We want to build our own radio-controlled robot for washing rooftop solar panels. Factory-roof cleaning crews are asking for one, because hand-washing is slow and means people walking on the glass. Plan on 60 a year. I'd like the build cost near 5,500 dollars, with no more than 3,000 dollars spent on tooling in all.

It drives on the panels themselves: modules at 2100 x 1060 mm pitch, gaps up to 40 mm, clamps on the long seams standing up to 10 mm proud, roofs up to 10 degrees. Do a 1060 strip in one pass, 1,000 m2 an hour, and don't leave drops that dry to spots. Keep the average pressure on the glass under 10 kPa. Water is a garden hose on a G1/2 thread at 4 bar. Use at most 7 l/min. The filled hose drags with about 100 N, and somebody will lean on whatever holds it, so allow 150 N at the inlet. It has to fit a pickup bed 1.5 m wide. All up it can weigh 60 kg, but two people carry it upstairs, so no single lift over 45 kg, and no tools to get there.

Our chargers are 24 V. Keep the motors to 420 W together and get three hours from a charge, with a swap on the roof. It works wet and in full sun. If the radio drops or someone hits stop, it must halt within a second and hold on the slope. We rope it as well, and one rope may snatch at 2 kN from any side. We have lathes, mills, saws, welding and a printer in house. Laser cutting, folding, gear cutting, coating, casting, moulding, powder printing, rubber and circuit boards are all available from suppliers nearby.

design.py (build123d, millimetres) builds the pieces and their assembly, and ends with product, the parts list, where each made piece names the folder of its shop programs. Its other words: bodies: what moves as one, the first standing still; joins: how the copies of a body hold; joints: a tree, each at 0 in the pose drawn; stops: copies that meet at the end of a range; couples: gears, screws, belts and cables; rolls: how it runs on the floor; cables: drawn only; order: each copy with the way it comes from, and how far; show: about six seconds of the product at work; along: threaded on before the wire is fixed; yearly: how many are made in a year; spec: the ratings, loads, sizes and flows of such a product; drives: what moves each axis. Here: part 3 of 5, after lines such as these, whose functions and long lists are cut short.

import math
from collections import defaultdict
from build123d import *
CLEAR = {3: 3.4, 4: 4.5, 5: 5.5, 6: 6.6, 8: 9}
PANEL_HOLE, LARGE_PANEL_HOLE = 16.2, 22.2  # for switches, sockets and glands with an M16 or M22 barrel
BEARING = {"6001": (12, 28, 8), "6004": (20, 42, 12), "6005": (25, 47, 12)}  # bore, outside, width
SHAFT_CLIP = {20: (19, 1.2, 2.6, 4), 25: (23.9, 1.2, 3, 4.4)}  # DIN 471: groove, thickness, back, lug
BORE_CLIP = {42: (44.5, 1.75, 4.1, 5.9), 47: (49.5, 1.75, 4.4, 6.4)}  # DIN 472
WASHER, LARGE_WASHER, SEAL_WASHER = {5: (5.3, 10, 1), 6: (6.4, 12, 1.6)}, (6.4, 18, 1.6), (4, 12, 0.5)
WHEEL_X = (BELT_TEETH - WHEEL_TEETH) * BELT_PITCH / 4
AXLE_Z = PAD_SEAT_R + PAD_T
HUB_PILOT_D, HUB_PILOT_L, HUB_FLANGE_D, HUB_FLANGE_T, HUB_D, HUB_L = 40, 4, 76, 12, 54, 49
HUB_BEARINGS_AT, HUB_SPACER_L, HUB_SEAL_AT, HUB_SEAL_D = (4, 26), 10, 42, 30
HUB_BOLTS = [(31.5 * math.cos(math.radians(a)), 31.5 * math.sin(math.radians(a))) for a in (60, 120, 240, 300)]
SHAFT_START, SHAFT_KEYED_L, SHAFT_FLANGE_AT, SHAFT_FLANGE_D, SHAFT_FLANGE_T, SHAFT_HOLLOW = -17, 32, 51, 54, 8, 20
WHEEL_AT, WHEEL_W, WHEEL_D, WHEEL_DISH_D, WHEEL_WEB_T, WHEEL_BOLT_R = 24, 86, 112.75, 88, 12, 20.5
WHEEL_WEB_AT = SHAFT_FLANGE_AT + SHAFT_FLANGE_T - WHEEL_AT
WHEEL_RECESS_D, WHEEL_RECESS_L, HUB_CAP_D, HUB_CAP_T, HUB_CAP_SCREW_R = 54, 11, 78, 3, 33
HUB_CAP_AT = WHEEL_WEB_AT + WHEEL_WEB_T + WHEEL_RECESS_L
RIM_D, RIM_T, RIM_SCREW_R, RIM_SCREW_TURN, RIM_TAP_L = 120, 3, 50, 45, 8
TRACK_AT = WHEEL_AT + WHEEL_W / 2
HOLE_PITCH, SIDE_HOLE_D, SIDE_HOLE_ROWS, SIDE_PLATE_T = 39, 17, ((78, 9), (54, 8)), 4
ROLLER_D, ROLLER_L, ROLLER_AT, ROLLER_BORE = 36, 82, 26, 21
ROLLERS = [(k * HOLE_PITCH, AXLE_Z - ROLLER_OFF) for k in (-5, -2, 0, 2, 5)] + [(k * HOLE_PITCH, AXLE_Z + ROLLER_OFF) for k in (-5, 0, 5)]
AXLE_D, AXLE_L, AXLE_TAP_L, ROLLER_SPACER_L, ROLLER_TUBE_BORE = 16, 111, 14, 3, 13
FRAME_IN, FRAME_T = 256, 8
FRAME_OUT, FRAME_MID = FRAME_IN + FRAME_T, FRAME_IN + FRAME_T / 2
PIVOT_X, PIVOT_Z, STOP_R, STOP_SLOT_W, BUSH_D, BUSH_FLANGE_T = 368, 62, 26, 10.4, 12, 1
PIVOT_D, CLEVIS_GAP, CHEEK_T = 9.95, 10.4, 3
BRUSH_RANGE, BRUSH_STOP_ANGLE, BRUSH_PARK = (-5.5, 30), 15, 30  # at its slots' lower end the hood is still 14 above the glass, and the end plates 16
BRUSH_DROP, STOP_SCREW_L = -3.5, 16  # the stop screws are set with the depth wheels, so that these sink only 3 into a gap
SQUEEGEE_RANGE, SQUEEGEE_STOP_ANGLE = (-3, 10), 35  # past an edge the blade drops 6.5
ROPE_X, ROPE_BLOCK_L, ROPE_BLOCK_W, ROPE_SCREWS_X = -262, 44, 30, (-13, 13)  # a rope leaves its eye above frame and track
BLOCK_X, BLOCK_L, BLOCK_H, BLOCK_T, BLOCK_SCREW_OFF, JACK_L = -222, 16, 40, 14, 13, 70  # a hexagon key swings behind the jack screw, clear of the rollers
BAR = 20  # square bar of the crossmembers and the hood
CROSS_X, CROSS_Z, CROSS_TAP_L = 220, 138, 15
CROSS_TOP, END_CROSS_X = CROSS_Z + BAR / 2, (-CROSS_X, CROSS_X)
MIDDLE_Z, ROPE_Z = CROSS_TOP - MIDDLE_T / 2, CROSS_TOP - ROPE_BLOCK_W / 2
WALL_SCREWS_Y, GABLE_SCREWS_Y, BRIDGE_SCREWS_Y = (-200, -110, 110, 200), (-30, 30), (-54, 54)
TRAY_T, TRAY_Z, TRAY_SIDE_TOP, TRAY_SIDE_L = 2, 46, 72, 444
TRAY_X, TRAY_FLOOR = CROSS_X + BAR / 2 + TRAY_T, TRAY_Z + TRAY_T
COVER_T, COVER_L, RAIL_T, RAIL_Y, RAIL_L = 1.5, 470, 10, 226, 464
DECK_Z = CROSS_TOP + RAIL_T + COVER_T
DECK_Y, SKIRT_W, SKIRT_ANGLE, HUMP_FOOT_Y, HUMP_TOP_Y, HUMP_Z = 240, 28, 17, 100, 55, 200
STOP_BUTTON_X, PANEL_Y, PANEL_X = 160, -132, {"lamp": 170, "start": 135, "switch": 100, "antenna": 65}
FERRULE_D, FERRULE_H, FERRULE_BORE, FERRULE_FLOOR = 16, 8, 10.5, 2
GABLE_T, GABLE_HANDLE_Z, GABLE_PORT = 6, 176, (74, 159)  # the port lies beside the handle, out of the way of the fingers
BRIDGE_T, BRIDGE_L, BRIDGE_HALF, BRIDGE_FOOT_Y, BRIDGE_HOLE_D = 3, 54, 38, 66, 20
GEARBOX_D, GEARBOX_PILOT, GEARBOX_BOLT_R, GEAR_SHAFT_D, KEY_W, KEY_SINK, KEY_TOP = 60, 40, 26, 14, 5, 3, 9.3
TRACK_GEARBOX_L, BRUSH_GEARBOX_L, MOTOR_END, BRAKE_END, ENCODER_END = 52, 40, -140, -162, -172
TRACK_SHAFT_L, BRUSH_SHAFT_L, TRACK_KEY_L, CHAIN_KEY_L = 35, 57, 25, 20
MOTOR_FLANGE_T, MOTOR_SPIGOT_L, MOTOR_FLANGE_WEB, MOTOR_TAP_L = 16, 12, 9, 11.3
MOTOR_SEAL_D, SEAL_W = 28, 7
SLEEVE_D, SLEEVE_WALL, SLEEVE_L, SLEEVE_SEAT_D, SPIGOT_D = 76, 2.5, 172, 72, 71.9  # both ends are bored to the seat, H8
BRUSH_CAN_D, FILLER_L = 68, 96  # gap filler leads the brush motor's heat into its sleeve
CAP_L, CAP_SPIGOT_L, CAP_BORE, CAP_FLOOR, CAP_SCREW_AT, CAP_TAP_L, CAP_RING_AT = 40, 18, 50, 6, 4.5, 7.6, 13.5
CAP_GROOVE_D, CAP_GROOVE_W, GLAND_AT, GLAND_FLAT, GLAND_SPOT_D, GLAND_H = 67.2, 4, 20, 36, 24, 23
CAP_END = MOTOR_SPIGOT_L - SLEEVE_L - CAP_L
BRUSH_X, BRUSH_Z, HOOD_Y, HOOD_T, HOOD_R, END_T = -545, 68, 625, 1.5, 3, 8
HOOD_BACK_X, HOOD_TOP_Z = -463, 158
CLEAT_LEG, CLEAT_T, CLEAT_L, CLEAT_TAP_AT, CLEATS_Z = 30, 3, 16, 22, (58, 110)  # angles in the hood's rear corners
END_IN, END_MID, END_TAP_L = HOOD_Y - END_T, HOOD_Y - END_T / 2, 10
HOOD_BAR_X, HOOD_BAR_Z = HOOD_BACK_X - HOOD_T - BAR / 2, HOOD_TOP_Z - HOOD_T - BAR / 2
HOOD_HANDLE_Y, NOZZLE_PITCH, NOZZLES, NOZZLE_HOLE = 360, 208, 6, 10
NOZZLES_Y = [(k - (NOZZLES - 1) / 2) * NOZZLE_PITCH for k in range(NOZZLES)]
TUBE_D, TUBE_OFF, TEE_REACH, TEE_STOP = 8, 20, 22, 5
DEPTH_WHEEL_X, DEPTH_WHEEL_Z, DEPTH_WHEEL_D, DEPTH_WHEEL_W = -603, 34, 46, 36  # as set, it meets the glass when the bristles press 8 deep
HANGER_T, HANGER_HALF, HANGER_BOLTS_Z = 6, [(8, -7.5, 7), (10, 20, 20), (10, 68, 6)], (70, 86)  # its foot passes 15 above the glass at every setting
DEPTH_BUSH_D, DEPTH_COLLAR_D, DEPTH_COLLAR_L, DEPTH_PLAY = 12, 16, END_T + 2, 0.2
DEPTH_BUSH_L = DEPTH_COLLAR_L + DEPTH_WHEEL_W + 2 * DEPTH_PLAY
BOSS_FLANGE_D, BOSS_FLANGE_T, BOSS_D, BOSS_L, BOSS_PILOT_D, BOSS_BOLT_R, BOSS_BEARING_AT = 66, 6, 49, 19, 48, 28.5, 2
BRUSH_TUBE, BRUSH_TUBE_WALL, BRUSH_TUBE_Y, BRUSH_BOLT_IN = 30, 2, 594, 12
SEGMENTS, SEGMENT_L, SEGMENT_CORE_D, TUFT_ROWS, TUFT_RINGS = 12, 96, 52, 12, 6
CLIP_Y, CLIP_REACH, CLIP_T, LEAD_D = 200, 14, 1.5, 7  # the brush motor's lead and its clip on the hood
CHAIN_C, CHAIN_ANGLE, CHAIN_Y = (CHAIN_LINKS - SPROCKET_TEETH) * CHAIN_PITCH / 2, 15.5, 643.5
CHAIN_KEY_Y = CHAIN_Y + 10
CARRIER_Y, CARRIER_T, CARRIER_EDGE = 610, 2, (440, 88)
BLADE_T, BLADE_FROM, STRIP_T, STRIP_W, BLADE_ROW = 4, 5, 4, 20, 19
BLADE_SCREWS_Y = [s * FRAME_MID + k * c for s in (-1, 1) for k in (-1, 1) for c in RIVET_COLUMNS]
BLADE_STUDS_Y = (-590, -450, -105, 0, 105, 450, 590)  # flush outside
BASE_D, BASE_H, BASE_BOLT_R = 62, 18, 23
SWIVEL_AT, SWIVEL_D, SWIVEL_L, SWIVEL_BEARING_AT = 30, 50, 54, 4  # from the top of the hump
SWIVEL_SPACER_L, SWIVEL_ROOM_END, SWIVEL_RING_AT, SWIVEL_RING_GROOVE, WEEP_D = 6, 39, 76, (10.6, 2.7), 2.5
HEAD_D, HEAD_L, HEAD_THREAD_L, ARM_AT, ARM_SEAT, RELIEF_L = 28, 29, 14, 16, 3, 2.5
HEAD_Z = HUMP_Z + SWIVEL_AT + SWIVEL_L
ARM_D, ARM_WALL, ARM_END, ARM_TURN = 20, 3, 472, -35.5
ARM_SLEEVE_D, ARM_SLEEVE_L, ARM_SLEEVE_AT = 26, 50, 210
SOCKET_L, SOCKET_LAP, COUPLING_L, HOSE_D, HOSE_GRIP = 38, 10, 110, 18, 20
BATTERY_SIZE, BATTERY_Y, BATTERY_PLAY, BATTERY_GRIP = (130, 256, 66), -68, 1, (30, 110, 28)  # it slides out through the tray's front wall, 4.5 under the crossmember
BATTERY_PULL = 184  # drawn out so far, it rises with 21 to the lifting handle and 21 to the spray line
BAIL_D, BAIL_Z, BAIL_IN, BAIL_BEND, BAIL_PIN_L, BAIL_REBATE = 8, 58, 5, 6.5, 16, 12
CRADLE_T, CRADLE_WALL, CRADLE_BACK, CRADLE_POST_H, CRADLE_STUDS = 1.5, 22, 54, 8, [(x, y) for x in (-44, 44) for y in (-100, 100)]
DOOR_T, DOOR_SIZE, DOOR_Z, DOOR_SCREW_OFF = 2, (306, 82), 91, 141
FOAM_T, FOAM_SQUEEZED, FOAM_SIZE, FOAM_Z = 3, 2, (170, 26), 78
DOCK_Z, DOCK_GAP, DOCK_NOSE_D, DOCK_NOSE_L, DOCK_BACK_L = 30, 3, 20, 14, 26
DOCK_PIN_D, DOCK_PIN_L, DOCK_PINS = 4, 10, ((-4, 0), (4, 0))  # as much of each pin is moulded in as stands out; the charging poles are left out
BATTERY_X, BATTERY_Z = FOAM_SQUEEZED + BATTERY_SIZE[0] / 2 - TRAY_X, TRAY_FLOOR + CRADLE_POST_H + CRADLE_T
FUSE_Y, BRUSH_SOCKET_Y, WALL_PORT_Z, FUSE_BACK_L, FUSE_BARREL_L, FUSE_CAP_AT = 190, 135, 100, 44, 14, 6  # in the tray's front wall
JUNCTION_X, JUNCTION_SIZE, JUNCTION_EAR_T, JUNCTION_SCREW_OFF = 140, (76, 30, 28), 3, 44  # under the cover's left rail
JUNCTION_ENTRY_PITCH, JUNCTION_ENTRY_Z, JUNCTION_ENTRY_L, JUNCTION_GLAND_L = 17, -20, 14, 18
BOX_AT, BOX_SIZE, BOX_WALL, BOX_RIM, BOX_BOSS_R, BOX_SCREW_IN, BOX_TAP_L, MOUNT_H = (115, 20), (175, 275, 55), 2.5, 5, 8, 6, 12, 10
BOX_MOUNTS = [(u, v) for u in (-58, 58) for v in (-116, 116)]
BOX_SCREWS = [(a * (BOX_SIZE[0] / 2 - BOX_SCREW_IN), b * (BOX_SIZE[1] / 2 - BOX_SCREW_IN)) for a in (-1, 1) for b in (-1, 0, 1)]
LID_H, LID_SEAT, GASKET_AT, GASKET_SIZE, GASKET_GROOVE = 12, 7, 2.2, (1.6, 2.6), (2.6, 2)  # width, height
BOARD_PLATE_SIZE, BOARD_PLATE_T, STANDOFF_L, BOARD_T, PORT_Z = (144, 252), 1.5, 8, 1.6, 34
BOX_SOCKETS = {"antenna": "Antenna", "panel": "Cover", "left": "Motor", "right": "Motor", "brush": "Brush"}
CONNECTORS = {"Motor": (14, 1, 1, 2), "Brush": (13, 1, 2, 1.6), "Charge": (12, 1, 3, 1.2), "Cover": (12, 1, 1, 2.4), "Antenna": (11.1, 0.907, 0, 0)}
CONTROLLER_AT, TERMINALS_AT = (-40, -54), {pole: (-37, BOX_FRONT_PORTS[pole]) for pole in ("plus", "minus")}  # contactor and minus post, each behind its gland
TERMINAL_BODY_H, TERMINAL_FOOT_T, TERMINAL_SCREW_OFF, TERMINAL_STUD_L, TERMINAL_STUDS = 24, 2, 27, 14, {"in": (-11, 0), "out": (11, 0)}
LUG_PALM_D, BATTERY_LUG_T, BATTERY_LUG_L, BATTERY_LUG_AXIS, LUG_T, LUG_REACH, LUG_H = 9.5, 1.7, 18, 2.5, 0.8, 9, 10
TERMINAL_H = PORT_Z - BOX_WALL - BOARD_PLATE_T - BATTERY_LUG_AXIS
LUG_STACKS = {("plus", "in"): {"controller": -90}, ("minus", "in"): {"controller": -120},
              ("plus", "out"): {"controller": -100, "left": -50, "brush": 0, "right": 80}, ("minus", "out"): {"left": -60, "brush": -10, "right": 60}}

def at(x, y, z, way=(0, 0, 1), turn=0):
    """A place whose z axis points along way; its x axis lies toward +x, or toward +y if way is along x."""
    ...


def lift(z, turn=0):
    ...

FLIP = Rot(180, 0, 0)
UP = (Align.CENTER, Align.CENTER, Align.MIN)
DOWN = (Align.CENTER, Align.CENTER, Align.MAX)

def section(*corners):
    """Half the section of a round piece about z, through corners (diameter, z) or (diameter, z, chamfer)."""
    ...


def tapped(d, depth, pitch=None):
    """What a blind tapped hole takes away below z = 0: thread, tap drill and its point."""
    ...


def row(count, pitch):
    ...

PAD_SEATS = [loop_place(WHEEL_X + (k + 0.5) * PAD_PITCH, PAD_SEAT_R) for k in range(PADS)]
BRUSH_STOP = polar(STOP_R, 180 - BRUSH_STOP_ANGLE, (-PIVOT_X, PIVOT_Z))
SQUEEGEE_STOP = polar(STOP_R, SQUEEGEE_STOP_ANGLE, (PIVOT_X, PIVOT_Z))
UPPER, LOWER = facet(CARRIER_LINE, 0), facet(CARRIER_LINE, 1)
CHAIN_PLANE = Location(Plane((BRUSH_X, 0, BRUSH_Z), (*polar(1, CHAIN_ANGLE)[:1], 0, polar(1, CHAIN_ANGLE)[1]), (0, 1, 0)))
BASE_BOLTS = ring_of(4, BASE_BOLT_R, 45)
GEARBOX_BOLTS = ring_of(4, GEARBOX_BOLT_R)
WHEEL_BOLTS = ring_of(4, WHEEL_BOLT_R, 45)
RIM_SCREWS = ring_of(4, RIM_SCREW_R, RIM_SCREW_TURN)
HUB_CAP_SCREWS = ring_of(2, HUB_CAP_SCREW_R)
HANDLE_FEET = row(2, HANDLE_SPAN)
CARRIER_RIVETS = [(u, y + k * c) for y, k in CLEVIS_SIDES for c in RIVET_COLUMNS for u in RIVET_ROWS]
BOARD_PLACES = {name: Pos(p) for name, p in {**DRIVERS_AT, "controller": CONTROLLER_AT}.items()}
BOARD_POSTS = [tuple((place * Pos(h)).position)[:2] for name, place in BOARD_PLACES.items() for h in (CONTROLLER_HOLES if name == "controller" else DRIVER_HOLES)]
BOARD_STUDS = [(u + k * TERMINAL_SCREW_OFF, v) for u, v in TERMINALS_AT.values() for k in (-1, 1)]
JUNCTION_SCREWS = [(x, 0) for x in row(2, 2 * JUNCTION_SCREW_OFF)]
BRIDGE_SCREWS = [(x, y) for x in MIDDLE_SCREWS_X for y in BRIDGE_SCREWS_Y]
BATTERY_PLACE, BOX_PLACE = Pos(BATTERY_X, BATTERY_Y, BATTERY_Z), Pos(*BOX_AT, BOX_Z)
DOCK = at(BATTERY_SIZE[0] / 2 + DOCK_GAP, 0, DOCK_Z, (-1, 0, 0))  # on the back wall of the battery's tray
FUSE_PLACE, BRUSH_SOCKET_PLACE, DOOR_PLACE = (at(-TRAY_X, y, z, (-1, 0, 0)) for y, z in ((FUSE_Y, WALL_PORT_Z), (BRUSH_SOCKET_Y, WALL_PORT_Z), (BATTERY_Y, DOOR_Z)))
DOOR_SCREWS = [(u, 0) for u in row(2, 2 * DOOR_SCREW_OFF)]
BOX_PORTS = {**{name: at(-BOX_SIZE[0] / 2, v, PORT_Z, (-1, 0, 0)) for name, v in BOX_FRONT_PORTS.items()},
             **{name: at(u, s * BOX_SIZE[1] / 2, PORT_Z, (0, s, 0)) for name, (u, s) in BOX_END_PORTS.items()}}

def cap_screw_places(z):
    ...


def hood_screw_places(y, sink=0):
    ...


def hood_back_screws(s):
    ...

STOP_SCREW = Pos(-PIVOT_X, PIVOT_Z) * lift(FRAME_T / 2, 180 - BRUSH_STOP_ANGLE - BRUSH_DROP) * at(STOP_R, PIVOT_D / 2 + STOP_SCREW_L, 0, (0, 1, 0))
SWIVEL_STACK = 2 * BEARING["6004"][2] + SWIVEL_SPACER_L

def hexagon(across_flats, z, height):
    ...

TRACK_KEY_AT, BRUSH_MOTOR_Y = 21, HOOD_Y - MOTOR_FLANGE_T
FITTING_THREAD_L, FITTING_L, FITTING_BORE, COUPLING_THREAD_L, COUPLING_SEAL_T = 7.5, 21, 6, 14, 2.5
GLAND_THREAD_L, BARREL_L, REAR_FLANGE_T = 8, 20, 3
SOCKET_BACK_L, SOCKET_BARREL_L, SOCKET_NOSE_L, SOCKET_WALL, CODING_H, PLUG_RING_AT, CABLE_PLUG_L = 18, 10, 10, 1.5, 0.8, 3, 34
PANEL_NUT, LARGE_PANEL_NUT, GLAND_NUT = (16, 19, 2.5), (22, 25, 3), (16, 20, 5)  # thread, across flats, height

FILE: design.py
def make_lead_clip():
    r = LEAD_D / 2 + CLIP_T
    with BuildPart() as clip:
        with BuildSketch(Plane.XZ):
            with Locations((-6, 0)):
                Rectangle(CLIP_REACH + 6, CLIP_T, align=Align.MIN)
            with Locations((CLIP_REACH, r + 0.2)):
                Circle(r)
                Circle(LEAD_D / 2, mode=Mode.SUBTRACT)
        extrude(amount=6, both=True)
        Hole(CLEAR[5] / 2)
    return clip.part


def panel_unit(*top):
    """An M16 x 1 barrel below z = 0 whose contacts are potted, and the corners of what stands above the panel."""
    with BuildPart() as unit:
        revolve(section((0, -BARREL_L), (13, -BARREL_L, 2), (13, 6 - BARREL_L), (PANEL_NUT[0], 6 - BARREL_L, 0.5), (PANEL_NUT[0], 0), *top), Axis.Z)
    return unit.part


def make_button_body(flange_d, height):
    return panel_unit((flange_d, 0), (flange_d, height, 0.8), (10.1, height), (10.1, -9), (0, -9))


def make_button_head(travel, d, under, top):
    with BuildPart() as head:
        revolve(section((0, travel - 9), (10, travel - 9), (10, under), (d, under, 0.4), (d, top, d / 10), (0, top)), Axis.Z)
    return head.part


def make_lamp():
    return panel_unit((19, 0), (19, 2, 0.8), (12, 2), (12, 5, 2), (0, 5))


def make_antenna():
    return panel_unit((19, 0), (19, 18, 4), (0, 18))


def rear_unit(d, back, barrel, *nose):
    """Goes through its wall nose first, so that no lead has to pass the hole; z = 0 is the face of its flange, under the barrel for its nut."""
    body, flange = d - 2, d + 4
    with BuildPart() as unit:
        revolve(section((0, -back), (body, -back, 2), (body, -REAR_FLANGE_T), (flange, -REAR_FLANGE_T), (flange, 0), (d, 0), (d, barrel), *nose), Axis.Z)
    return unit.part


def connector_keys(kind, play=0):
    d, _, count, width = CONNECTORS[kind]
    with BuildSketch() as keys:
        with PolarLocations(d / 2 - SOCKET_WALL, count):
            Rectangle(2 * (CODING_H + play), width + 2 * play)
    return keys.sketch


def make_socket(kind):
    """Its contacts are left out"""
    d, _, count, _ = CONNECTORS[kind]
    floor, top, bore = SOCKET_BARREL_L, SOCKET_BARREL_L + SOCKET_NOSE_L, d - 2 * SOCKET_WALL
    with BuildPart() as socket:
        add(rear_unit(PANEL_NUT[0], SOCKET_BACK_L, floor, (d, floor), (d, top), (bore, top), (bore, floor), (0, floor)))
        if count:
            extrude(connector_keys(kind).moved(lift(floor)), SOCKET_NOSE_L)
    return socket.part


def make_plug(kind):
    """z = 0 is the floor of its socket; its screwed ring is drawn in one with it"""
    d, _, count, _ = CONNECTORS[kind]
    nose, ring = d - 2 * SOCKET_WALL, d + 4
    with BuildPart() as plug:
        Cylinder(nose / 2, SOCKET_NOSE_L, align=UP)
        if count:
            extrude(connector_keys(kind, 0.1), SOCKET_NOSE_L, mode=Mode.SUBTRACT)
        revolve(section((0, SOCKET_NOSE_L), (d, SOCKET_NOSE_L), (d, PLUG_RING_AT), (ring, PLUG_RING_AT, 0.5), (ring, 15, 0.5), (d + 1, 15), (d + 1, 26), (10, CABLE_PLUG_L), (0, CABLE_PLUG_L)), Axis.Z)
    return plug.part


def screwed_cap(d, start, floor, top):
    with BuildPart() as cap:
        revolve(section((d, start), (d + 4, start, 0.5), (d + 4, top, 1), (0, top), (0, floor), (d, floor)), Axis.Z)
    return cap.part


def make_socket_cap():
    return screwed_cap(CONNECTORS["Charge"][0], PLUG_RING_AT, SOCKET_NOSE_L, SOCKET_NOSE_L + 3)


JUNCTION_ENTRIES = [at(x, JUNCTION_SIZE[1] / 2, JUNCTION_ENTRY_Z, (0, 1, 0)) for x in row(4, JUNCTION_ENTRY_PITCH)]
JUNCTION_GLAND = lift(-JUNCTION_SIZE[2]) * FLIP


def make_junction_box():
    """Each lead has a gland of its own size; it hangs under z = 0, and its lid and terminals are left out"""
    with BuildPart() as box:
        Box(*JUNCTION_SIZE, align=DOWN)
        fillet(box.edges().filter_by(Axis.Z), 4)
        Box(2 * JUNCTION_SCREW_OFF + 12, 14, JUNCTION_EAR_T, align=DOWN)
        for across_flats, length, places in ((11, JUNCTION_ENTRY_L, JUNCTION_ENTRIES), (15, JUNCTION_GLAND_L, [JUNCTION_GLAND])):
            with Locations(*places):
                add(hexagon(across_flats, 0, length - 4))
                Cylinder(across_flats / 2 - 0.5, length, align=UP)
        with Locations(*JUNCTION_SCREWS):
            Hole(CLEAR[4] / 2)
    return box.part


def make_switch_knob():
    with BuildPart() as knob:
        revolve(section((0, -9), (10, -9), (10, 7), (15.5, 7), (15.5, 26, 1), (0, 26)), Axis.Z)
        with Locations((0, -7, 14), (0, 7, 14)):
            Box(20, 8, 14, align=UP, mode=Mode.SUBTRACT)
    return knob.part


BAIL_PIVOT = at(0, 0, BAIL_Z, (0, 1, 0))


def make_battery():
    """42 cells of size 21700; its handle lies in a rebate round its front, over a pocket for the fingers, and the socket in its back is dead until it is docked."""
    length, width, height = BATTERY_SIZE
    with BuildPart() as battery:
        Box(*BATTERY_SIZE, align=UP)
        fillet(battery.edges(), 4)
        with BuildSketch(Plane.XY.offset(BAIL_Z - BAIL_D / 2)):
            with Locations((BAIL_D, 0)):
                Rectangle(length, width, align=(Align.MAX, Align.CENTER))
            Rectangle(length - 2 * BAIL_REBATE, width - 2 * BAIL_REBATE, mode=Mode.SUBTRACT)
        extrude(amount=height, mode=Mode.SUBTRACT)
        with Locations((-length / 2, 0, height)):
            Box(*BATTERY_GRIP, align=(Align.MIN, Align.CENTER, Align.MAX), mode=Mode.SUBTRACT)
        with Locations(*[at(0, s * (width / 2 - BAIL_IN), BAIL_Z, (0, s, 0)) for s in (-1, 1)]):
            Hole(BAIL_D / 2 + 0.2, BAIL_PIN_L + 0.5)
        with Locations(DOCK * lift(DOCK_GAP) * FLIP):
            Hole(DOCK_NOSE_D / 2 + 0.1, DOCK_NOSE_L + 1)
            with Locations(*DOCK_PINS):
                Hole(DOCK_PIN_D / 2, DOCK_NOSE_L + DOCK_PIN_L + 1)
    return battery.part


def make_battery_handle():
    """The hand draws the battery out by it, swings it up over the battery's middle and lifts, without letting go."""
    front, side = BAIL_IN - BATTERY_SIZE[0] / 2, BATTERY_SIZE[1] / 2 - BAIL_IN
    half = [(0, side - BAIL_PIN_L), (0, side), (front, side)]
    with BuildPart() as handle:
        with BuildLine(Plane.XY.offset(BAIL_Z)) as path:
            FilletPolyline(*half, *[(x, -y) for x, y in reversed(half)], radius=BAIL_BEND)
        with BuildSketch(Plane((*half[0], BAIL_Z), z_dir=(0, 1, 0))):
            Circle(BAIL_D / 2)
        sweep(path=path.line)
    return handle.part


DOCK_BARREL_L = CRADLE_T + DOCK_GAP


def make_battery_plug():
    nose = DOCK_BARREL_L + DOCK_NOSE_L
    with BuildPart() as plug:
        add(rear_unit(LARGE_PANEL_NUT[0], DOCK_BACK_L, DOCK_BARREL_L, (DOCK_NOSE_D, DOCK_BARREL_L), (DOCK_NOSE_D, nose, 2.5), (0, nose)))
        with Locations(*[(u, v, nose) for u, v in DOCK_PINS]):
            Hole(DOCK_PIN_D / 2, DOCK_PIN_L)
    return plug.part


def make_fuse_holder():
    return rear_unit(LARGE_PANEL_NUT[0], FUSE_BACK_L, FUSE_BARREL_L, (0, FUSE_BARREL_L))


def make_fuse_cap():
    """The fuse that it draws out is left out"""
    return screwed_cap(LARGE_PANEL_NUT[0], FUSE_CAP_AT, FUSE_BARREL_L, FUSE_BARREL_L + 6)


def box_outline():
    with BuildSketch() as face:
        RectangleRounded(*BOX_SIZE[:2], BOX_SCREW_IN)
    return face.sketch


def box_room(wider=0):
    """The opening inside the box's rim and screw bosses, or a line so much further out."""
    half_x, half_y, boss = BOX_SIZE[0] / 2 - BOX_RIM + wider, BOX_SIZE[1] / 2 - BOX_RIM + wider, BOX_BOSS_R - wider
    with BuildSketch() as face:
        Rectangle(2 * half_x, 2 * half_y)
        for u, v in BOX_SCREWS:
            with Locations((math.copysign(BOX_SIZE[0] / 2, u), math.copysign(BOX_SIZE[1] / 2, v) if v else 0)):
                RectangleRounded(2 * (BOX_SCREW_IN + boss), 2 * (BOX_SCREW_IN * bool(v) + boss), boss - 0.5, mode=Mode.SUBTRACT)
    return face.sketch


def gasket_line(width):
    return box_room(GASKET_AT + width / 2) - box_room(GASKET_AT - width / 2)


def make_control_box():
    """A stock die-cast box, drawn without its draft"""
    with BuildPart() as box:
        extrude(box_outline(), BOX_SIZE[2])
        extrude(box_room().moved(lift(BOX_WALL)), BOX_SIZE[2], mode=Mode.SUBTRACT)
        extrude(box_room(BOX_RIM - BOX_WALL).moved(lift(BOX_WALL)), BOX_SIZE[2] - BOX_WALL - BOX_RIM, mode=Mode.SUBTRACT)
        with Locations(*[(u, v, BOX_SIZE[2]) for u, v in BOX_SCREWS]):
            add(tapped(4, BOX_TAP_L), mode=Mode.SUBTRACT)
        with Locations(*BOX_MOUNTS):
            Hole(CLEAR[4] / 2)
        with Locations(*BOX_PORTS.values()):
            Hole(PANEL_HOLE / 2, BOX_WALL + 1)
    return box.part


def make_box_lid():
    """Deep and stiff; it seats metal on metal, with its screws outside the gasket's groove."""
    with BuildPart() as lid:
        extrude(box_outline(), LID_H)
        extrude(box_room(), LID_H - BOX_WALL, mode=Mode.SUBTRACT)
        extrude(gasket_line(GASKET_GROOVE[0]), GASKET_GROOVE[1], mode=Mode.SUBTRACT)
        with Locations(*[(u, v, LID_H) for u, v in BOX_SCREWS]):
            CounterBoreHole(CLEAR[4] / 2, 8 / 2, LID_H - LID_SEAT)
    return lid.part


def make_box_gasket():
    with BuildPart() as gasket:
        extrude(gasket_line(GASKET_SIZE[0]), GASKET_SIZE[1])
    return gasket.part


COIL_PLUG_AT, COIL_PLUG_H = (0, -15), 10


def terminal_body(width):
    """A body on two feet, with two M5 studs for ring lugs."""
    with BuildPart() as body:
        Box(2 * TERMINAL_SCREW_OFF + 12, 16, TERMINAL_FOOT_T, align=UP)
        Box(42, width, TERMINAL_BODY_H, align=UP)
        with Locations(*TERMINAL_STUDS.values()):
            Cylinder(11 / 2, TERMINAL_H, align=UP)
            Cylinder(5 / 2, TERMINAL_H + TERMINAL_STUD_L, align=UP)
        with Locations((-TERMINAL_SCREW_OFF, 0), (TERMINAL_SCREW_OFF, 0)):
            Hole(CLEAR[4] / 2)
    return body.part


def make_contactor():
    """Its coil has a two-pole plug."""
    with BuildPart() as contactor:
        add(terminal_body(40))
        with Locations((*COIL_PLUG_AT, TERMINAL_BODY_H)):
            Box(10, 5, COIL_PLUG_H, align=UP)
    return contactor.part


def make_minus_post():
    """A copper bar joins its two studs."""
    with BuildPart() as post:
        add(terminal_body(20))
        with BuildSketch():
            SlotCenterToCenter(2 * TERMINAL_STUDS["out"][0], 12)
        extrude(amount=TERMINAL_H)
    return post.part


def lug_palm(reach, width):
    with BuildSketch() as palm:
        Circle(LUG_PALM_D / 2)
        Rectangle(reach, width, align=(Align.MIN, Align.CENTER))
        Circle(WASHER[5][0] / 2, mode=Mode.SUBTRACT)
    return palm.sketch


def make_battery_lug():
    with BuildPart() as lug:
        extrude(lug_palm(LUG_REACH, 7), BATTERY_LUG_T)
        with Locations(at(BATTERY_LUG_L, 0, BATTERY_LUG_AXIS, (1, 0, 0))):
            Cylinder(6 / 2, LUG_H, align=DOWN)
    return lug.part


def make_ring_lug():
    """Its barrel is bent upright."""
    with BuildPart() as lug:
        extrude(lug_palm(LUG_REACH, 4), LUG_T)
        with Locations((LUG_REACH, 0)):
            Cylinder(4.6 / 2, LUG_H, align=UP)
    return lug.part


def make_rubber_mount():
    with BuildPart() as mount:
        revolve(section((0, -10), (4, -10, 0.4), (4, 0), (15, 0), (15, 1.5), (13.5, MOUNT_H / 2), (15, MOUNT_H - 1.5), (15, MOUNT_H), (4, MOUNT_H), (4, MOUNT_H - 5.5), (0, MOUNT_H - 5.5)), Axis.Z)
    return mount.part


# ================================================================ where the pieces go, and in which order
PLACES, BODIES, JOINS, JOINTS = defaultdict(list), defaultdict(list), [], []
COUPLES, STOPS, DRIVES, TYRES, TURNING = [], [], [], [], {}
WORLD, OUT, IN, FORWARD = Location(), (0, 0, 1), (0, 0, -1), (0, -1, 0)  # FORWARD: the axis about which a wheel turns to drive ahead
SIDES = {"left": -1, "right": 1}


def spot(place):
    return [round(v, 3) for v in place.position]


def way_of(place, way=OUT):
    return [round(v, 5) for v in (place * Pos(way)).position - place.position]


def copy_of(piece, place, body):
    PLACES[piece].append(place)
    BODIES[body].append(f"{piece}-{len(PLACES[piece])}")
    return BODIES[body][-1]


def join(kind, host, *copies):
    JOINS.extend([copy, host, kind] for copy in copies)


def joint(name, on, place, axis=None, **more):
    JOINTS.append({"name": name, "type": "hinge", "on": on, "moves": name, "at": spot(place), "axis": list(axis or way_of(place)), **more})
    return name


class Group:
    """Pieces that are put together aside. Each comes along way, which is given in its own coordinates."""

    def __init__(self, name, body="chassis"):
        self.name, self.body, self.steps = name, body, []

    def put(self, piece, *places, way=OUT, travel=40, body=None):
        copies, ways = [copy_of(piece, p, body or self.body) for p in places], [way_of(p, way) for p in places]
        for one in sorted(set(map(tuple, ways))):
            self.step([c for c, w in zip(copies, ways) if tuple(w) == one], one, travel)
        return copies if len(copies) > 1 else copies[0]

    def unit(self, place, parts, way=OUT, travel=60):
        """The parts of one bought unit, {piece: body}."""
        copies = [copy_of(piece, place, body) for piece, body in parts.items()]
        self.step(copies, way_of(place, way), travel)
        return copies

    def bearing(self, size, place, inner, outer, way=OUT):
        return self.unit(place, {f"Bearing {size} inner ring": inner, f"Bearing {size} outer ring": outer}, way)

    def lay(self, how, piece, *places, body=None):
        copies = [copy_of(piece, p, body or self.body) for p in places]
        self.steps.append({"put": copies, "in_place": how})
        return copies

    def take(self, group, place, way=OUT, travel=100):
        self.steps.append({"group": group.name, "steps": group.steps})
        self.step(["@" + group.name], way_of(place, way), travel)

    def steer(self, *moves):
        """What was put last takes several straight moves; they are given from its place outward."""
        self.steps[-1] = {"put": self.steps[-1]["put"], "path": [list(move) for move in moves]}

    def step(self, copies, way, travel):
        self.steps.append({"put": copies, "from": list(way), "travel": travel} if self.steps else {"put": copies})


def pattern(place, spots, z=0, flip=False):
    return [place * Pos(*tuple(p)[:2], z) * (FLIP if flip else WORLD) for p in spots]


def fit_handle(group, place, wall, length, piece="Handle"):
    feet = [(x, 0) for x in HANDLE_FEET]
    group.put("Handle ferrule", *pattern(place, feet), travel=15)
    handle = group.put(piece, place * lift(FERRULE_FLOOR), travel=15)
    group.put(f"Screw M6x{length}", *pattern(place, feet, -wall, flip=True), travel=length + 2)
    return handle


def fit_in_panel(group, piece, place, wall, nut="Panel nut", travel=30):
    group.put(piece, place, travel=travel)
    group.put(nut, place * lift(-wall) * FLIP, travel=travel - 8)


def fit_from_behind(group, piece, place, wall, nut="Panel nut", travel=24):
    """It comes down behind the wall, and goes through it nose first."""
    group.put(piece, place * lift(-wall))
    group.steer([travel * v for v in way_of(place, IN)], (0, 0, 70))
    group.put(nut, place, travel=travel)


def plug_place(socket, wall):
    return socket * lift(SOCKET_BARREL_L - wall)


def sleeved_motor(name, place, body, turning, key_turn=0, gland_turn=0):
    """A gearmotor, shut in its flange, sleeve and cap; place is its gearbox's face."""
    motor, cap = Group(name + " motor", body), Group(name + " motor cap", body)
    if name == "brush":
        parts, key, key_at = ("Brush gearbox", "Brush motor", "Brush motor end cap", "Brush gearbox shaft"), f"Key 5x5x{CHAIN_KEY_L}", CHAIN_KEY_Y - BRUSH_MOTOR_Y
    else:
        parts, key, key_at = ("Track gearbox", "Track motor", "Brake", "Encoder", "Track gearbox shaft"), f"Key 5x5x{TRACK_KEY_L}", TRACK_KEY_AT
    keyed, turned = place * lift(0, key_turn), place * lift(0, gland_turn)
    unit = [copy_of(parts[0], place, body), *[copy_of(p, turned, body) for p in parts[1:-1]], copy_of(parts[-1], keyed, turning)]
    motor.step(unit, OUT, 0)
    flange = motor.put("Motor flange", place, travel=70)
    motor.put("Screw M5x16", *pattern(place, GEARBOX_BOLTS, MOTOR_FLANGE_WEB))
    if name == "brush":  # a track motor's shaft lies behind the seal of its hub
        join("press", flange, motor.put("Motor seal", place * lift(MOTOR_FLANGE_T) * FLIP, way=IN, travel=55))
    join("press", unit[-1], motor.put(key, keyed * lift(key_at), way=(1, 0, 0), travel=KEY_SINK + 1, body=turning))
    sleeve_at, cap_at = turned * lift(MOTOR_SPIGOT_L - SLEEVE_L), turned * lift(CAP_END)
    sleeve = motor.put("Motor sleeve", sleeve_at, way=IN, travel=210)
    join("glue", flange, sleeve)
    if name == "brush":  # injected round the can from the open end
        join("glue", sleeve, *motor.lay("poured", "Gap filler", place * lift((MOTOR_END - BRUSH_GEARBOX_L - FILLER_L) / 2)))
    cap.put("Motor cap", cap_at)
    cap.put("Cap O-ring", cap_at * lift(CAP_L + CAP_RING_AT), travel=15)
    cap.put("Cable gland", cap_at * at(-GLAND_FLAT, 0, GLAND_AT, (-1, 0, 0)), travel=15)
    motor.take(cap, place, IN, 60)
    motor.put("Button screw M3x8", *[sleeve_at * p for p in cap_screw_places(CAP_SCREW_AT)], travel=12)
    return motor, [unit[0], unit[-1]]


def hub(name, place):
    """A housing with its bearings, seal and wheel shaft."""
    group, (first, second), width = Group(name + " hub"), HUB_BEARINGS_AT, BEARING["6005"][2]
    housing = group.put("Hub housing", place)
    inner = group.bearing("6005", place * lift(first), name, "chassis")
    group.put("Outer spacer", place * lift(first + width))
    group.put("Inner spacer", place * lift(first + width), body=name)
    outer = group.bearing("6005", place * lift(second), name, "chassis")
    group.put("Bore circlip 47", place * lift(second + width), travel=20)
    seal = group.put("Shaft seal", place * lift(HUB_SEAL_AT + SEAL_W) * FLIP, way=IN, travel=15)
    shaft = group.put("Wheel shaft", place, travel=75, body=name)
    group.put("Shaft circlip 25", place * lift(first - SHAFT_CLIP[25][1]), way=IN, travel=30, body=name)
    plug = group.put("Shaft plug", place * lift(SHAFT_FLANGE_AT + SHAFT_FLANGE_T), travel=10, body=name)
    join("press", housing, seal)  # seals, plugs and plastic bushes are sold oversize, and drawn at their nominal size
    join("press", shaft, inner[0], outer[0], plug)
    return group


def fit_wheel_flange(group, place, body):
    group.put("Wheel flange", place, travel=20, body=body)
    group.put("Sunk screw M3x10", *pattern(place, RIM_SCREWS, RIM_T), travel=15, body=body)


def fit_wheel(side, name, place):
    group, seat = Group(name, name), place * lift(WHEEL_AT)
    wheel = group.put("Wheel", seat)
    join("press", wheel, *group.put("Wheel sleeve", *pattern(seat, WHEEL_BOLTS, WHEEL_WEB_AT), travel=55))
    fit_wheel_flange(group, seat * FLIP, name)
    side.take(group, place, travel=60)
    side.put("Washer M6", *pattern(seat, WHEEL_BOLTS, WHEEL_WEB_AT + WHEEL_WEB_T), travel=50, body=name)
    side.put("Screw M6x20", *pattern(seat, WHEEL_BOLTS, WHEEL_WEB_AT + WHEEL_WEB_T + WASHER[6][2]), travel=65, body=name)
    side.put("Hub cap", seat * lift(HUB_CAP_AT), body=name)
    side.put("Sunk screw M3x10", *pattern(seat, HUB_CAP_SCREWS, HUB_CAP_AT + HUB_CAP_T), body=name)
    return wheel


def fit_roller(side, name, place):
    group, seat = Group(name, joint(name, "chassis", place * lift(TRACK_AT), FORWARD)), place * lift(ROLLER_AT)
    roller = group.put("Roller", seat)
    width = BEARING["6001"][2]
    join("press", roller, group.bearing("6001", seat, "chassis", name, IN)[1])
    group.put("Roller tube", seat * lift(width), travel=80, body="chassis")
    join("press", roller, group.bearing("6001", seat * lift(ROLLER_L - width), "chassis", name)[1])
    side.take(group, place)
    return roller


def on_frame(s, x, z):
    """A place on a side frame's outer face, looking outward."""
    return at(x, s * FRAME_OUT, z, (0, s, 0))


def upright(y):
    return at(0, y, 0, (0, -1, 0))


def rope_place(s):
    return Pos(ROPE_X, s * (FRAME_IN - ROPE_BLOCK_W / 2), ROPE_Z)

def side_unit(name, s):
    """A side frame with its motor, wheels, rollers, pivot bushes, stop screw and rope block."""
    side, rear, front = Group(name + " side"), on_frame(s, WHEEL_X, AXLE_Z), on_frame(s, -WHEEL_X, AXLE_Z)
    drive, idler = joint(name + " drive", "chassis", rear * lift(TRACK_AT), FORWARD), joint(name + " idler", "chassis", front * lift(TRACK_AT), FORWARD)
    plane = upright(s * FRAME_MID + FRAME_T / 2)
    frame = side.put("Side frame", plane)
    side.put("Stop screw", plane * STOP_SCREW, travel=20)
    for x in (-PIVOT_X, PIVOT_X):
        join("press", frame, *side.put("Pivot bush", on_frame(s, x, PIVOT_Z), on_frame(s, x, PIVOT_Z) * lift(-FRAME_T) * FLIP, travel=10))
    side.put("Rope block", rope_place(s) * lift(0, 90 - 90 * s), way=(0, -1, 0), travel=10)
    side.put("Screw M8x20", *[on_frame(s, ROPE_X + x, ROPE_Z) for x in ROPE_SCREWS_X], travel=25)
    side.take(hub(drive, rear), rear, travel=30)
    side.take(hub(idler, front), front, travel=30)
    motor, by = sleeved_motor(name, rear * lift(-FRAME_T - MOTOR_FLANGE_T), "chassis", drive)
    side.take(motor, rear, IN, 50)
    DRIVES.append({"joint": drive, "by": by, "rated": 15, "peak": 25, "speed": 360, "brake": True})
    side.put("Screw M5x30", *pattern(rear, HUB_BOLTS, HUB_FLANGE_T), *pattern(front, HUB_BOLTS, HUB_FLANGE_T), travel=80)
    side.put("Washer M5", *pattern(front, HUB_BOLTS, -FRAME_T, flip=True), travel=20)
    side.put("Lock nut M5", *pattern(front, HUB_BOLTS, -FRAME_T - WASHER[5][2], flip=True), travel=20)
    block, jack_at = Group(name + " tensioner"), on_frame(s, 0, AXLE_Z) * at(0, 0, BLOCK_T / 2, (1, 0, 0))
    block.put("Tension block", on_frame(s, BLOCK_X, AXLE_Z))
    block.put("Jack screw", jack_at * lift(JACK_L - WHEEL_X + HUB_FLANGE_D / 2), travel=50)
    side.take(block, front, (1, 0, 0), 20)
    side.put("Screw M5x20", *[on_frame(s, BLOCK_X, AXLE_Z + k * BLOCK_SCREW_OFF) * lift(BLOCK_T) for k in (-1, 1)])
    wheels = [fit_wheel(side, drive, rear), fit_wheel(side, idler, front)]
    axles = [on_frame(s, *p) for p in ROLLERS]
    side.put("Roller axle", *axles, travel=20)
    side.put("Screw M6x20", *[p * lift(-FRAME_T) * FLIP for p in axles], travel=25)
    TURNING[name] = {drive: wheels[0], idler: wheels[1]} | {f"{name} roller {k + 1}": fit_roller(side, f"{name} roller {k + 1}", p) for k, p in enumerate(axles)}
    side.put("Roller spacer", *[p * lift(ROLLER_AT + ROLLER_L) for p in axles], travel=10)
    TYRES.append([drive, wheels[0]])
    return side, frame


def fit_track(robot, name, s):
    middle = upright(s * (FRAME_OUT + TRACK_AT)) * Pos(0, AXLE_Z)
    belt, = robot.lay("wound", "Belt", middle)  # slack, with the idler right back
    join("glue", belt, *robot.put("Track pad", *[middle * seat * Rot(-90, 0, 0) for seat in PAD_SEATS], travel=15))
    for wheel, x in (("drive", WHEEL_X), ("idler", -WHEEL_X)):
        fit_wheel_flange(robot, on_frame(s, x, AXLE_Z) * lift(WHEEL_AT + WHEEL_W), f"{name} {wheel}")
    robot.put("Side plate", upright(s * (FRAME_OUT + AXLE_L + SIDE_PLATE_T / 2) + SIDE_PLATE_T / 2), way=(0, 0, -s), travel=20)
    robot.put("Button screw M6x16", *[on_frame(s, *p) * lift(AXLE_L + SIDE_PLATE_T) for p in ROLLERS], travel=20)
    (drive, driven), *followers = TURNING[name].items()
    COUPLES.extend({"follows": follower, "drive": drive, "between": [wheel, driven], "belt": belt} for follower, wheel in followers)


PLATE_PLACE = BOX_PLACE * lift(BOX_WALL)
TERMINAL_PLACES = {pole: PLATE_PLACE * Pos(*p, BOARD_PLATE_T) for pole, p in TERMINALS_AT.items()}


def on_stud(pole, stud, lugs=0):
    """The place on a stud over the battery's lug, if it has one, and so many others."""
    return TERMINAL_PLACES[pole] * Pos(*TERMINAL_STUDS[stud], TERMINAL_H + BATTERY_LUG_T * (stud == "in") + lugs * LUG_T)


BATTERY_LUGS = {pole: on_stud(pole, "in") * lift(-BATTERY_LUG_T, 180) for pole in TERMINALS_AT}
RING_LUGS = {(*stud, board): on_stud(*stud, k) * lift(0, turn) for stud, lugs in LUG_STACKS.items() for k, (board, turn) in enumerate(lugs.items())}


def fit_control_box(robot):
    box, plate = Group("control box"), Group("board plate")
    host = plate.put("Board plate", PLATE_PLACE)
    join("press", host, *plate.put("Standoff M3x8", *pattern(PLATE_PLACE, BOARD_POSTS), way=IN, travel=12))
    join("press", host, *plate.put("Stud M4x10", *pattern(PLATE_PLACE, BOARD_STUDS), way=IN, travel=12))
    for name, place in BOARD_PLACES.items():
        plate.put("Controller board" if name == "controller" else "Driver board", PLATE_PLACE * place * lift(STANDOFF_L))
    plate.put("Screw M3x6", *pattern(PLATE_PLACE, BOARD_POSTS, STANDOFF_L + BOARD_T))
    for piece, pole in (("Contactor", "plus"), ("Minus post", "minus")):
        plate.put(piece, TERMINAL_PLACES[pole])
    plate.put("Lock nut M4", *pattern(PLATE_PLACE, BOARD_STUDS, BOARD_PLATE_T + TERMINAL_FOOT_T))
    box.put("Control box", BOX_PLACE)
    box.take(plate, WORLD, travel=60)
    for name in TERMINALS_AT:
        fit_in_panel(box, "Cable gland", BOX_PLACE * BOX_PORTS[name], BOX_WALL, "Gland nut", 16)
    for name, kind in BOX_SOCKETS.items():
        fit_from_behind(box, kind + " socket", BOX_PLACE * BOX_PORTS[name], BOX_WALL)
    floor = Pos(*BOX_AT, TRAY_FLOOR)
    robot.put("Rubber mount", *pattern(floor, BOX_MOUNTS), travel=110)
    robot.put("Lock nut M4", *pattern(floor, BOX_MOUNTS, -TRAY_T, flip=True), travel=15)
    robot.put("Sealing washer", *pattern(floor, BOX_MOUNTS, MOUNT_H), travel=110)
    robot.take(box, WORLD, travel=110)
    robot.put("Screw M4x8", *pattern(PLATE_PLACE, BOX_MOUNTS, BOARD_PLATE_T), travel=110)


def fit_harness(robot):
    """Battery plug, fuse holder and charge socket come as one harness. Its two bare ends pass the box's glands, and get their lugs inside."""
    dock = BATTERY_PLACE * DOCK
    pins = [copy_of("Battery plug pin", p, "chassis") for p in pattern(dock, DOCK_PINS, DOCK_GAP + DOCK_NOSE_L - DOCK_PIN_L)]
    robot.step([copy_of("Battery plug", dock * lift(-CRADLE_T), "chassis"), *pins], way_of(dock, IN), 32)
    robot.put("Large panel nut", dock, travel=30)
    fit_from_behind(robot, "Fuse holder", FUSE_PLACE, TRAY_T, "Large panel nut")
    robot.put("Fuse cap", FUSE_PLACE * lift(-TRAY_T), travel=40)
    robot.put("Battery lug", *BATTERY_LUGS.values(), travel=20)
    for place in RING_LUGS.values():
        robot.put("Ring lug", place, travel=20)
    tops = [on_stud(*stud, len(lugs)) for stud, lugs in LUG_STACKS.items()]
    robot.put("Washer M5", *tops, travel=20)
    robot.put("Lock nut M5", *[top * lift(WASHER[5][2]) for top in tops], travel=20)


def fit_box_lid(robot):
    lid, rim = Group("box lid"), BOX_PLACE * lift(BOX_SIZE[2])
    join("glue", lid.put("Box lid", rim), lid.put("Box gasket", rim * lift(GASKET_GROOVE[1] - GASKET_SIZE[1]), way=IN, travel=10))
    robot.take(lid, WORLD, travel=60)
    robot.put("Screw M4x16", *pattern(rim, BOX_SCREWS, LID_SEAT), travel=60)


def fit_battery_tray(robot):
    cradle = Group("battery tray")
    join("press", cradle.put("Battery tray", BATTERY_PLACE), *cradle.put("Stud M4x20", *pattern(BATTERY_PLACE, CRADLE_STUDS, flip=True), way=IN, travel=25))
    floor = Pos(BATTERY_X, BATTERY_Y, TRAY_FLOOR)
    robot.put("Tray spacer", *pattern(floor, CRADLE_STUDS), travel=110)
    robot.take(cradle, WORLD, travel=120)
    robot.put("Lock nut M4", *pattern(floor, CRADLE_STUDS, -TRAY_T, flip=True), travel=15)


def fit_battery(robot):
    """Changed by hand on the finished robot: two thumb screws, forward off its plug, and up behind the hood."""
    door = Group("battery door")
    robot.unit(BATTERY_PLACE, {"Battery": "chassis", "Battery handle": joint("battery handle", "chassis", BATTERY_PLACE * BAIL_PIVOT, slack=True)})
    robot.steer((-BATTERY_PULL, 0, 0), (0, 0, 200))
    join("glue", door.put("Battery door", DOOR_PLACE), door.put("Battery pad", at(-TRAY_X, BATTERY_Y, FOAM_Z, (1, 0, 0)), travel=10))
    robot.take(door, DOOR_PLACE, travel=15)
    robot.put("Thumb screw", *pattern(DOOR_PLACE, DOOR_SCREWS, DOOR_T), travel=10)


def gable_port(s):
    return at(s * (CROSS_X - BAR / 2), *GABLE_PORT, (s, 0, 0))


def fit_gable(robot, name, s):
    group, face = Group(name + " gable"), s * (CROSS_X - BAR / 2)
    group.put("Gable", at(face - (GABLE_T if s > 0 else 0), 0, 0, (1, 0, 0)))
    fit_handle(group, at(face, 0, GABLE_HANDLE_Z, (s, 0, 0)), GABLE_T, 16, "Lifting handle")
    if s < 0:
        fit_in_panel(group, "Bulkhead union", gable_port(s), GABLE_T)
    robot.take(group, WORLD, travel=50)
    robot.put("Screw M5x16", *[at(face - s * GABLE_T, y, CROSS_Z, (-s, 0, 0)) for y in GABLE_SCREWS_Y], travel=50)


def fit_bridge(robot):
    group, foot = Group("swivel bridge"), lift(CROSS_TOP)
    bridge = group.put("Swivel bridge", foot)
    join("press", bridge, *group.put("Clinch nut M5", *pattern(WORLD, BASE_BOLTS, HUMP_Z - COVER_T - BRIDGE_T, flip=True), travel=10))
    robot.take(group, WORLD, travel=20)
    robot.put("Screw M6x16", *pattern(foot, BRIDGE_SCREWS, BRIDGE_T), travel=70)


PANEL_PLACES = {"stop": Pos(STOP_BUTTON_X, 0, HUMP_Z), **{name: Pos(x, PANEL_Y, DECK_Z) for name, x in PANEL_X.items()}}
STOP_TRAVEL, START_TRAVEL, JUNCTION_PLACE = 4, 1.5, Pos(JUNCTION_X, -RAIL_Y, CROSS_TOP)


def fit_cover(robot):
    cover = Group("cover")
    cover.put("Cover", WORLD)
    for s in SIDES.values():
        cover.put("Cover rail", Pos(0, s * RAIL_Y, CROSS_TOP), way=IN, travel=20)
        fit_handle(cover, Pos(0, s * RAIL_Y, DECK_Z), RAIL_T + COVER_T, 20)
    for name, travel in (("stop", STOP_TRAVEL), ("start", START_TRAVEL)):
        piece = name.capitalize() + " button"
        pair = cover.unit(PANEL_PLACES[name], {piece: "chassis", piece + " head": name + " button"})
        joint(name + " button", "chassis", PANEL_PLACES[name], IN, type="slide", range=[0, travel], holds_by=pair)
    pair = cover.unit(PANEL_PLACES["switch"], {"Main switch": "chassis", "Main switch knob": "main switch"})
    joint("main switch", "chassis", PANEL_PLACES["switch"], range=[-90, 0], holds_by=pair)
    cover.put("Lamp", PANEL_PLACES["lamp"], travel=30)
    cover.put("Antenna", PANEL_PLACES["antenna"], travel=30)
    cover.put("Panel nut", *[place * lift(-COVER_T) * FLIP for place in PANEL_PLACES.values()], travel=22)
    cover.put("Junction box", JUNCTION_PLACE, way=IN, travel=20)
    cover.put("Screw M4x10", *pattern(JUNCTION_PLACE, JUNCTION_SCREWS, -JUNCTION_EAR_T, flip=True))
    robot.take(cover, WORLD, travel=90)
    robot.put("Button screw M6x25", *[Pos(x, s * RAIL_Y, DECK_Z) for x in END_CROSS_X for s in SIDES.values()])


ARM_PLACE = lift(HEAD_Z, ARM_TURN)
ALONG_ARM = ARM_PLACE * at(0, 0, ARM_AT, (1, 0, 0))
COUPLING_AT = ARM_END - SOCKET_LAP + SOCKET_L + COUPLING_SEAL_T


def fit_swivel(robot):
    """The water tube is drawn up through the base, and pushed home in the open; it turns in its fitting as the spindle is screwed in."""
    foot, width = lift(HUMP_Z), BEARING["6004"][2]
    swivel, arm, body_at = Group("swivel"), Group("hose arm", joint("swivel", "chassis", foot * lift(SWIVEL_AT))), foot * lift(SWIVEL_AT, ARM_TURN)
    first = body_at * lift(SWIVEL_BEARING_AT)
    robot.put("Swivel base", foot, travel=20)
    robot.put("Bolt M5x25", *pattern(foot, BASE_BOLTS, BASE_H))  # a spanner reaches them under the swivel's body
    spindle = swivel.put("Swivel spindle", foot)
    lower, _ = swivel.bearing("6004", first, "chassis", "swivel")
    swivel.put("Swivel inner spacer", first * lift(width))
    swivel.put("Swivel outer spacer", first * lift(width), body="swivel")
    upper, _ = swivel.bearing("6004", first * lift(width + SWIVEL_SPACER_L), "chassis", "swivel")
    swivel.put("Shaft circlip 20", first * lift(SWIVEL_STACK), travel=25)
    swivel.put("Swivel O-ring", foot * lift(SWIVEL_RING_AT), travel=15)
    swivel.put("Swivel body", body_at, travel=60, body="swivel")
    swivel.put("Bore circlip 42", first * lift(-BORE_CLIP[42][1]), way=IN, travel=45, body="swivel")
    swivel.put("Straight fitting", foot * FLIP, travel=15)
    join("press", spindle, lower, upper)
    robot.take(swivel, WORLD, travel=50)
    head = arm.put("Arm head", ARM_PLACE)
    tube = arm.put("Arm tube", ALONG_ARM * lift(ARM_SEAT), travel=20)
    sleeve = arm.put("Arm sleeve", ALONG_ARM * lift(ARM_SLEEVE_AT), travel=ARM_END - ARM_SLEEVE_AT + 10)
    join("weld", tube, head, sleeve, arm.put("Arm socket", ALONG_ARM * lift(ARM_END - SOCKET_LAP), travel=20))
    arm.put("Coupling seal", ALONG_ARM * lift(COUPLING_AT - COUPLING_SEAL_T), travel=10)
    arm.put("Hose coupling", ALONG_ARM * lift(COUPLING_AT), travel=25)
    robot.take(arm, WORLD, travel=25)


def pin_places(s, stop):
    """On the inner faces of the forks, looking inward: a hand reaches there with the tracks on."""
    return [at(x, side * (FRAME_MID - CLEVIS_GAP / 2 - CHEEK_T), z, (0, -side, 0)) for side in SIDES.values() for x, z in ((s * PIVOT_X, PIVOT_Z), stop)]


def floating_arm(name, s, swing, stop_pin, *stops):
    """The brush unit (s = -1) or the squeegee (s = 1) floats on the glass by its weight, and is lifted by hand."""
    joint(name, "chassis", Pos(s * PIVOT_X, 0, PIVOT_Z), (0, -s, 0), range=list(swing), holds_by="hand")
    STOPS.extend({"joint": name, "at": angle, "between": [stop_pin, stop]} for angle, stop in zip(swing, stops))


def hang_brush_unit(robot, frame):
    robot.take(brush_unit(), WORLD, (-1, 0, 0), 110)
    pins = robot.put("Ball lock pin", *pin_places(-1, BRUSH_STOP), travel=30, body="brush arm")
    join("snap", "Brush cheek mirrored-1", *pins[:2])
    join("snap", "Brush cheek-2", *pins[2:])
    floating_arm("brush arm", -1, (BRUSH_DROP, BRUSH_RANGE[1]), pins[1], "Stop screw-1", frame)


def hang_squeegee(robot, frame):
    pins = pin_places(1, SQUEEGEE_STOP)
    sleeves = robot.put("Pivot sleeve", *[p * lift(-CHEEK_T - CLEVIS_GAP) for p in pins], travel=14, body="squeegee")
    robot.take(squeegee(), WORLD, (1, 0, 0), 110)
    robot.put("Screw M6x25", *pins, travel=30, body="squeegee")
    robot.put("Lock nut M6", *[p * lift(-2 * CHEEK_T - CLEVIS_GAP) * FLIP for p in pins], travel=10, body="squeegee")
    floating_arm("squeegee", 1, SQUEEGEE_RANGE, sleeves[1], frame, frame)


def squeegee():
    group, under = Group("squeegee", "squeegee"), -CARRIER_T - BLADE_T
    carrier = group.put("Squeegee carrier", WORLD)
    studs, screws = ([(BLADE_ROW, y) for y in ys] for ys in (BLADE_STUDS_Y, BLADE_SCREWS_Y))
    join("press", carrier, *group.put("Stud M4x16", *pattern(LOWER, studs, flip=True), way=IN, travel=20))
    for piece in ("Squeegee cheek", "Squeegee cheek mirrored"):
        group.put(piece, *[UPPER * Pos(0, s * FRAME_MID) for s in SIDES.values()], way=IN, travel=30)
    group.put("Carrier rivet", *pattern(UPPER, CARRIER_RIVETS), travel=15)
    group.put("Squeegee blade", LOWER * lift(under), way=(1, 0, 0), travel=60)
    group.put("Clamp strip", LOWER * lift(under - STRIP_T), way=IN, travel=10)
    group.put("Button screw M4x16", *pattern(LOWER, screws), travel=20)
    group.put("Lock nut M4", *pattern(LOWER, studs + screws, under - STRIP_T, flip=True), travel=12)
    return group


BRUSH_AXIS = CHAIN_PLANE * Rot(0, 0, 90)
BRUSH_MOTOR_PLACE, BRUSH_GLAND_TURN = CHAIN_PLANE * Pos(CHAIN_C, 0, BRUSH_MOTOR_Y) * Rot(0, 0, 90), 55
NOZZLE_PORTS = [at(HOOD_BACK_X, y, HOOD_BAR_Z, (1, 0, 0)) for y in NOZZLES_Y]
FEED_PORT, CLIP_PLACE = NOZZLES // 2, Pos(HOOD_BAR_X, CLIP_Y, HOOD_TOP_Z)


def brush_roller():
    group = Group("brush roller", joint("brush", "brush arm", BRUSH_AXIS))
    group.put("Brush tube", BRUSH_AXIS)
    for y in row(SEGMENTS, SEGMENT_L):
        group.put("Brush segment", BRUSH_AXIS * lift(y), travel=BRUSH_TUBE_Y + SEGMENT_L - y)
    group.put("Idle stub", BRUSH_AXIS * FLIP * lift(BRUSH_TUBE_Y))
    stub = group.put("Drive stub", BRUSH_AXIS * lift(BRUSH_TUBE_Y))
    bolts = [BRUSH_AXIS * at(0, 0, s * (BRUSH_TUBE_Y - BRUSH_BOLT_IN), (0, 1, 0)) for s in (-1, 1)]
    group.put("Screw M6x40", *[p * lift(BRUSH_TUBE / 2) for p in bolts], travel=100)
    group.put("Lock nut M6", *[p * FLIP * lift(BRUSH_TUBE / 2) for p in bolts], travel=60)
    return group, stub


def brush_bearing(name, place):
    group, width = Group(name + " brush bearing", "brush arm"), BEARING["6004"][2]
    group.put("Brush housing", place)
    inner, _ = group.bearing("6004", place * lift(BOSS_BEARING_AT), "brush", "brush arm", IN)
    group.put("Bore circlip 42", place * lift(BOSS_BEARING_AT - BORE_CLIP[42][1]), way=IN, travel=15)
    return group, inner


def hood_end(name, s):
    """An end plate with its cleats and its depth wheel."""
    group, axle = Group(name + " hood end", "brush arm"), at(DEPTH_WHEEL_X, s * END_IN, DEPTH_WHEEL_Z, (0, s, 0))
    group.put("End plate", upright(s * END_MID))
    cleats = [Location(Plane((HOOD_BACK_X - HOOD_T, s * END_IN, z), (-1, 0, 0), (0, 0, s))) for z in CLEATS_Z]
    group.put("Hood cleat", *cleats, way=(0, 1, 0), travel=10)
    group.put("Sunk screw M4x12", *[at(HOOD_BAR_X, s * HOOD_Y, z, (0, s, 0)) for z in CLEATS_Z], travel=15)
    group.put("Depth wheel hanger", upright(s * (END_IN - HANGER_T / 2) + HANGER_T / 2) * Pos(DEPTH_WHEEL_X, DEPTH_WHEEL_Z), way=(0, 0, s), travel=10)
    clamps = [at(DEPTH_WHEEL_X, s * (END_IN - HANGER_T), z, (0, -s, 0)) for z in HANGER_BOLTS_Z]  # a spanner reaches them from below, with the brush unit pinned up
    group.put("Washer M6", *clamps, travel=10)
    group.put("Bolt M6x16", *[p * lift(WASHER[6][2]) for p in clamps], travel=20)
    group.put("Depth wheel bush", axle, travel=15)
    group.put("Depth wheel", axle * lift(DEPTH_COLLAR_L + DEPTH_PLAY), body=joint(name + " depth wheel", "brush arm", axle * lift(DEPTH_COLLAR_L), FORWARD))
    group.put("Large washer M6", axle * lift(DEPTH_BUSH_L), travel=10)
    group.put("Screw M6x65", axle * lift(DEPTH_BUSH_L + LARGE_WASHER[2]), travel=70)
    group.put("Washer M6", axle * FLIP * lift(HANGER_T), travel=20)
    group.put("Lock nut M6", axle * FLIP * lift(HANGER_T + WASHER[6][2]), travel=20)
    return group


def fit_hood_end(unit, end, s):
    unit.take(end, WORLD, (0, s, 0), 90)
    unit.put("Button screw M4x10", *hood_screw_places(s * END_MID), *hood_back_screws(s), travel=14)
    unit.put("Button screw M6x20", at(HOOD_BAR_X, s * HOOD_Y, HOOD_BAR_Z, (0, s, 0)), travel=25)


def fit_spray_line(unit):
    """The level fans pass over the brush and are 240 wide where they meet the hood, so one sheet of water runs down on the bristles and the glass ahead."""
    unit.put("Nozzle", *[p * lift(-HOOD_T - BAR) * FLIP for p in NOZZLE_PORTS], travel=10)
    first, *middle, last = NOZZLE_PORTS
    fittings = [unit.put("Elbow fitting", first, travel=15), *[unit.put("Feed fitting" if k + 1 == FEED_PORT else "Tee fitting", p, travel=15) for k, p in enumerate(middle)], unit.put("Elbow fitting", last * lift(0, 180), travel=15)]
    tubes = unit.lay("threaded", "Spray tube", *[p * at(TEE_STOP, 0, TUBE_OFF, (1, 0, 0)) for p in NOZZLE_PORTS[:-1]])
    for tube, *ends in zip(tubes, fittings, fittings[1:]):
        join("press", tube, *ends)  # gripped by the fittings' collets
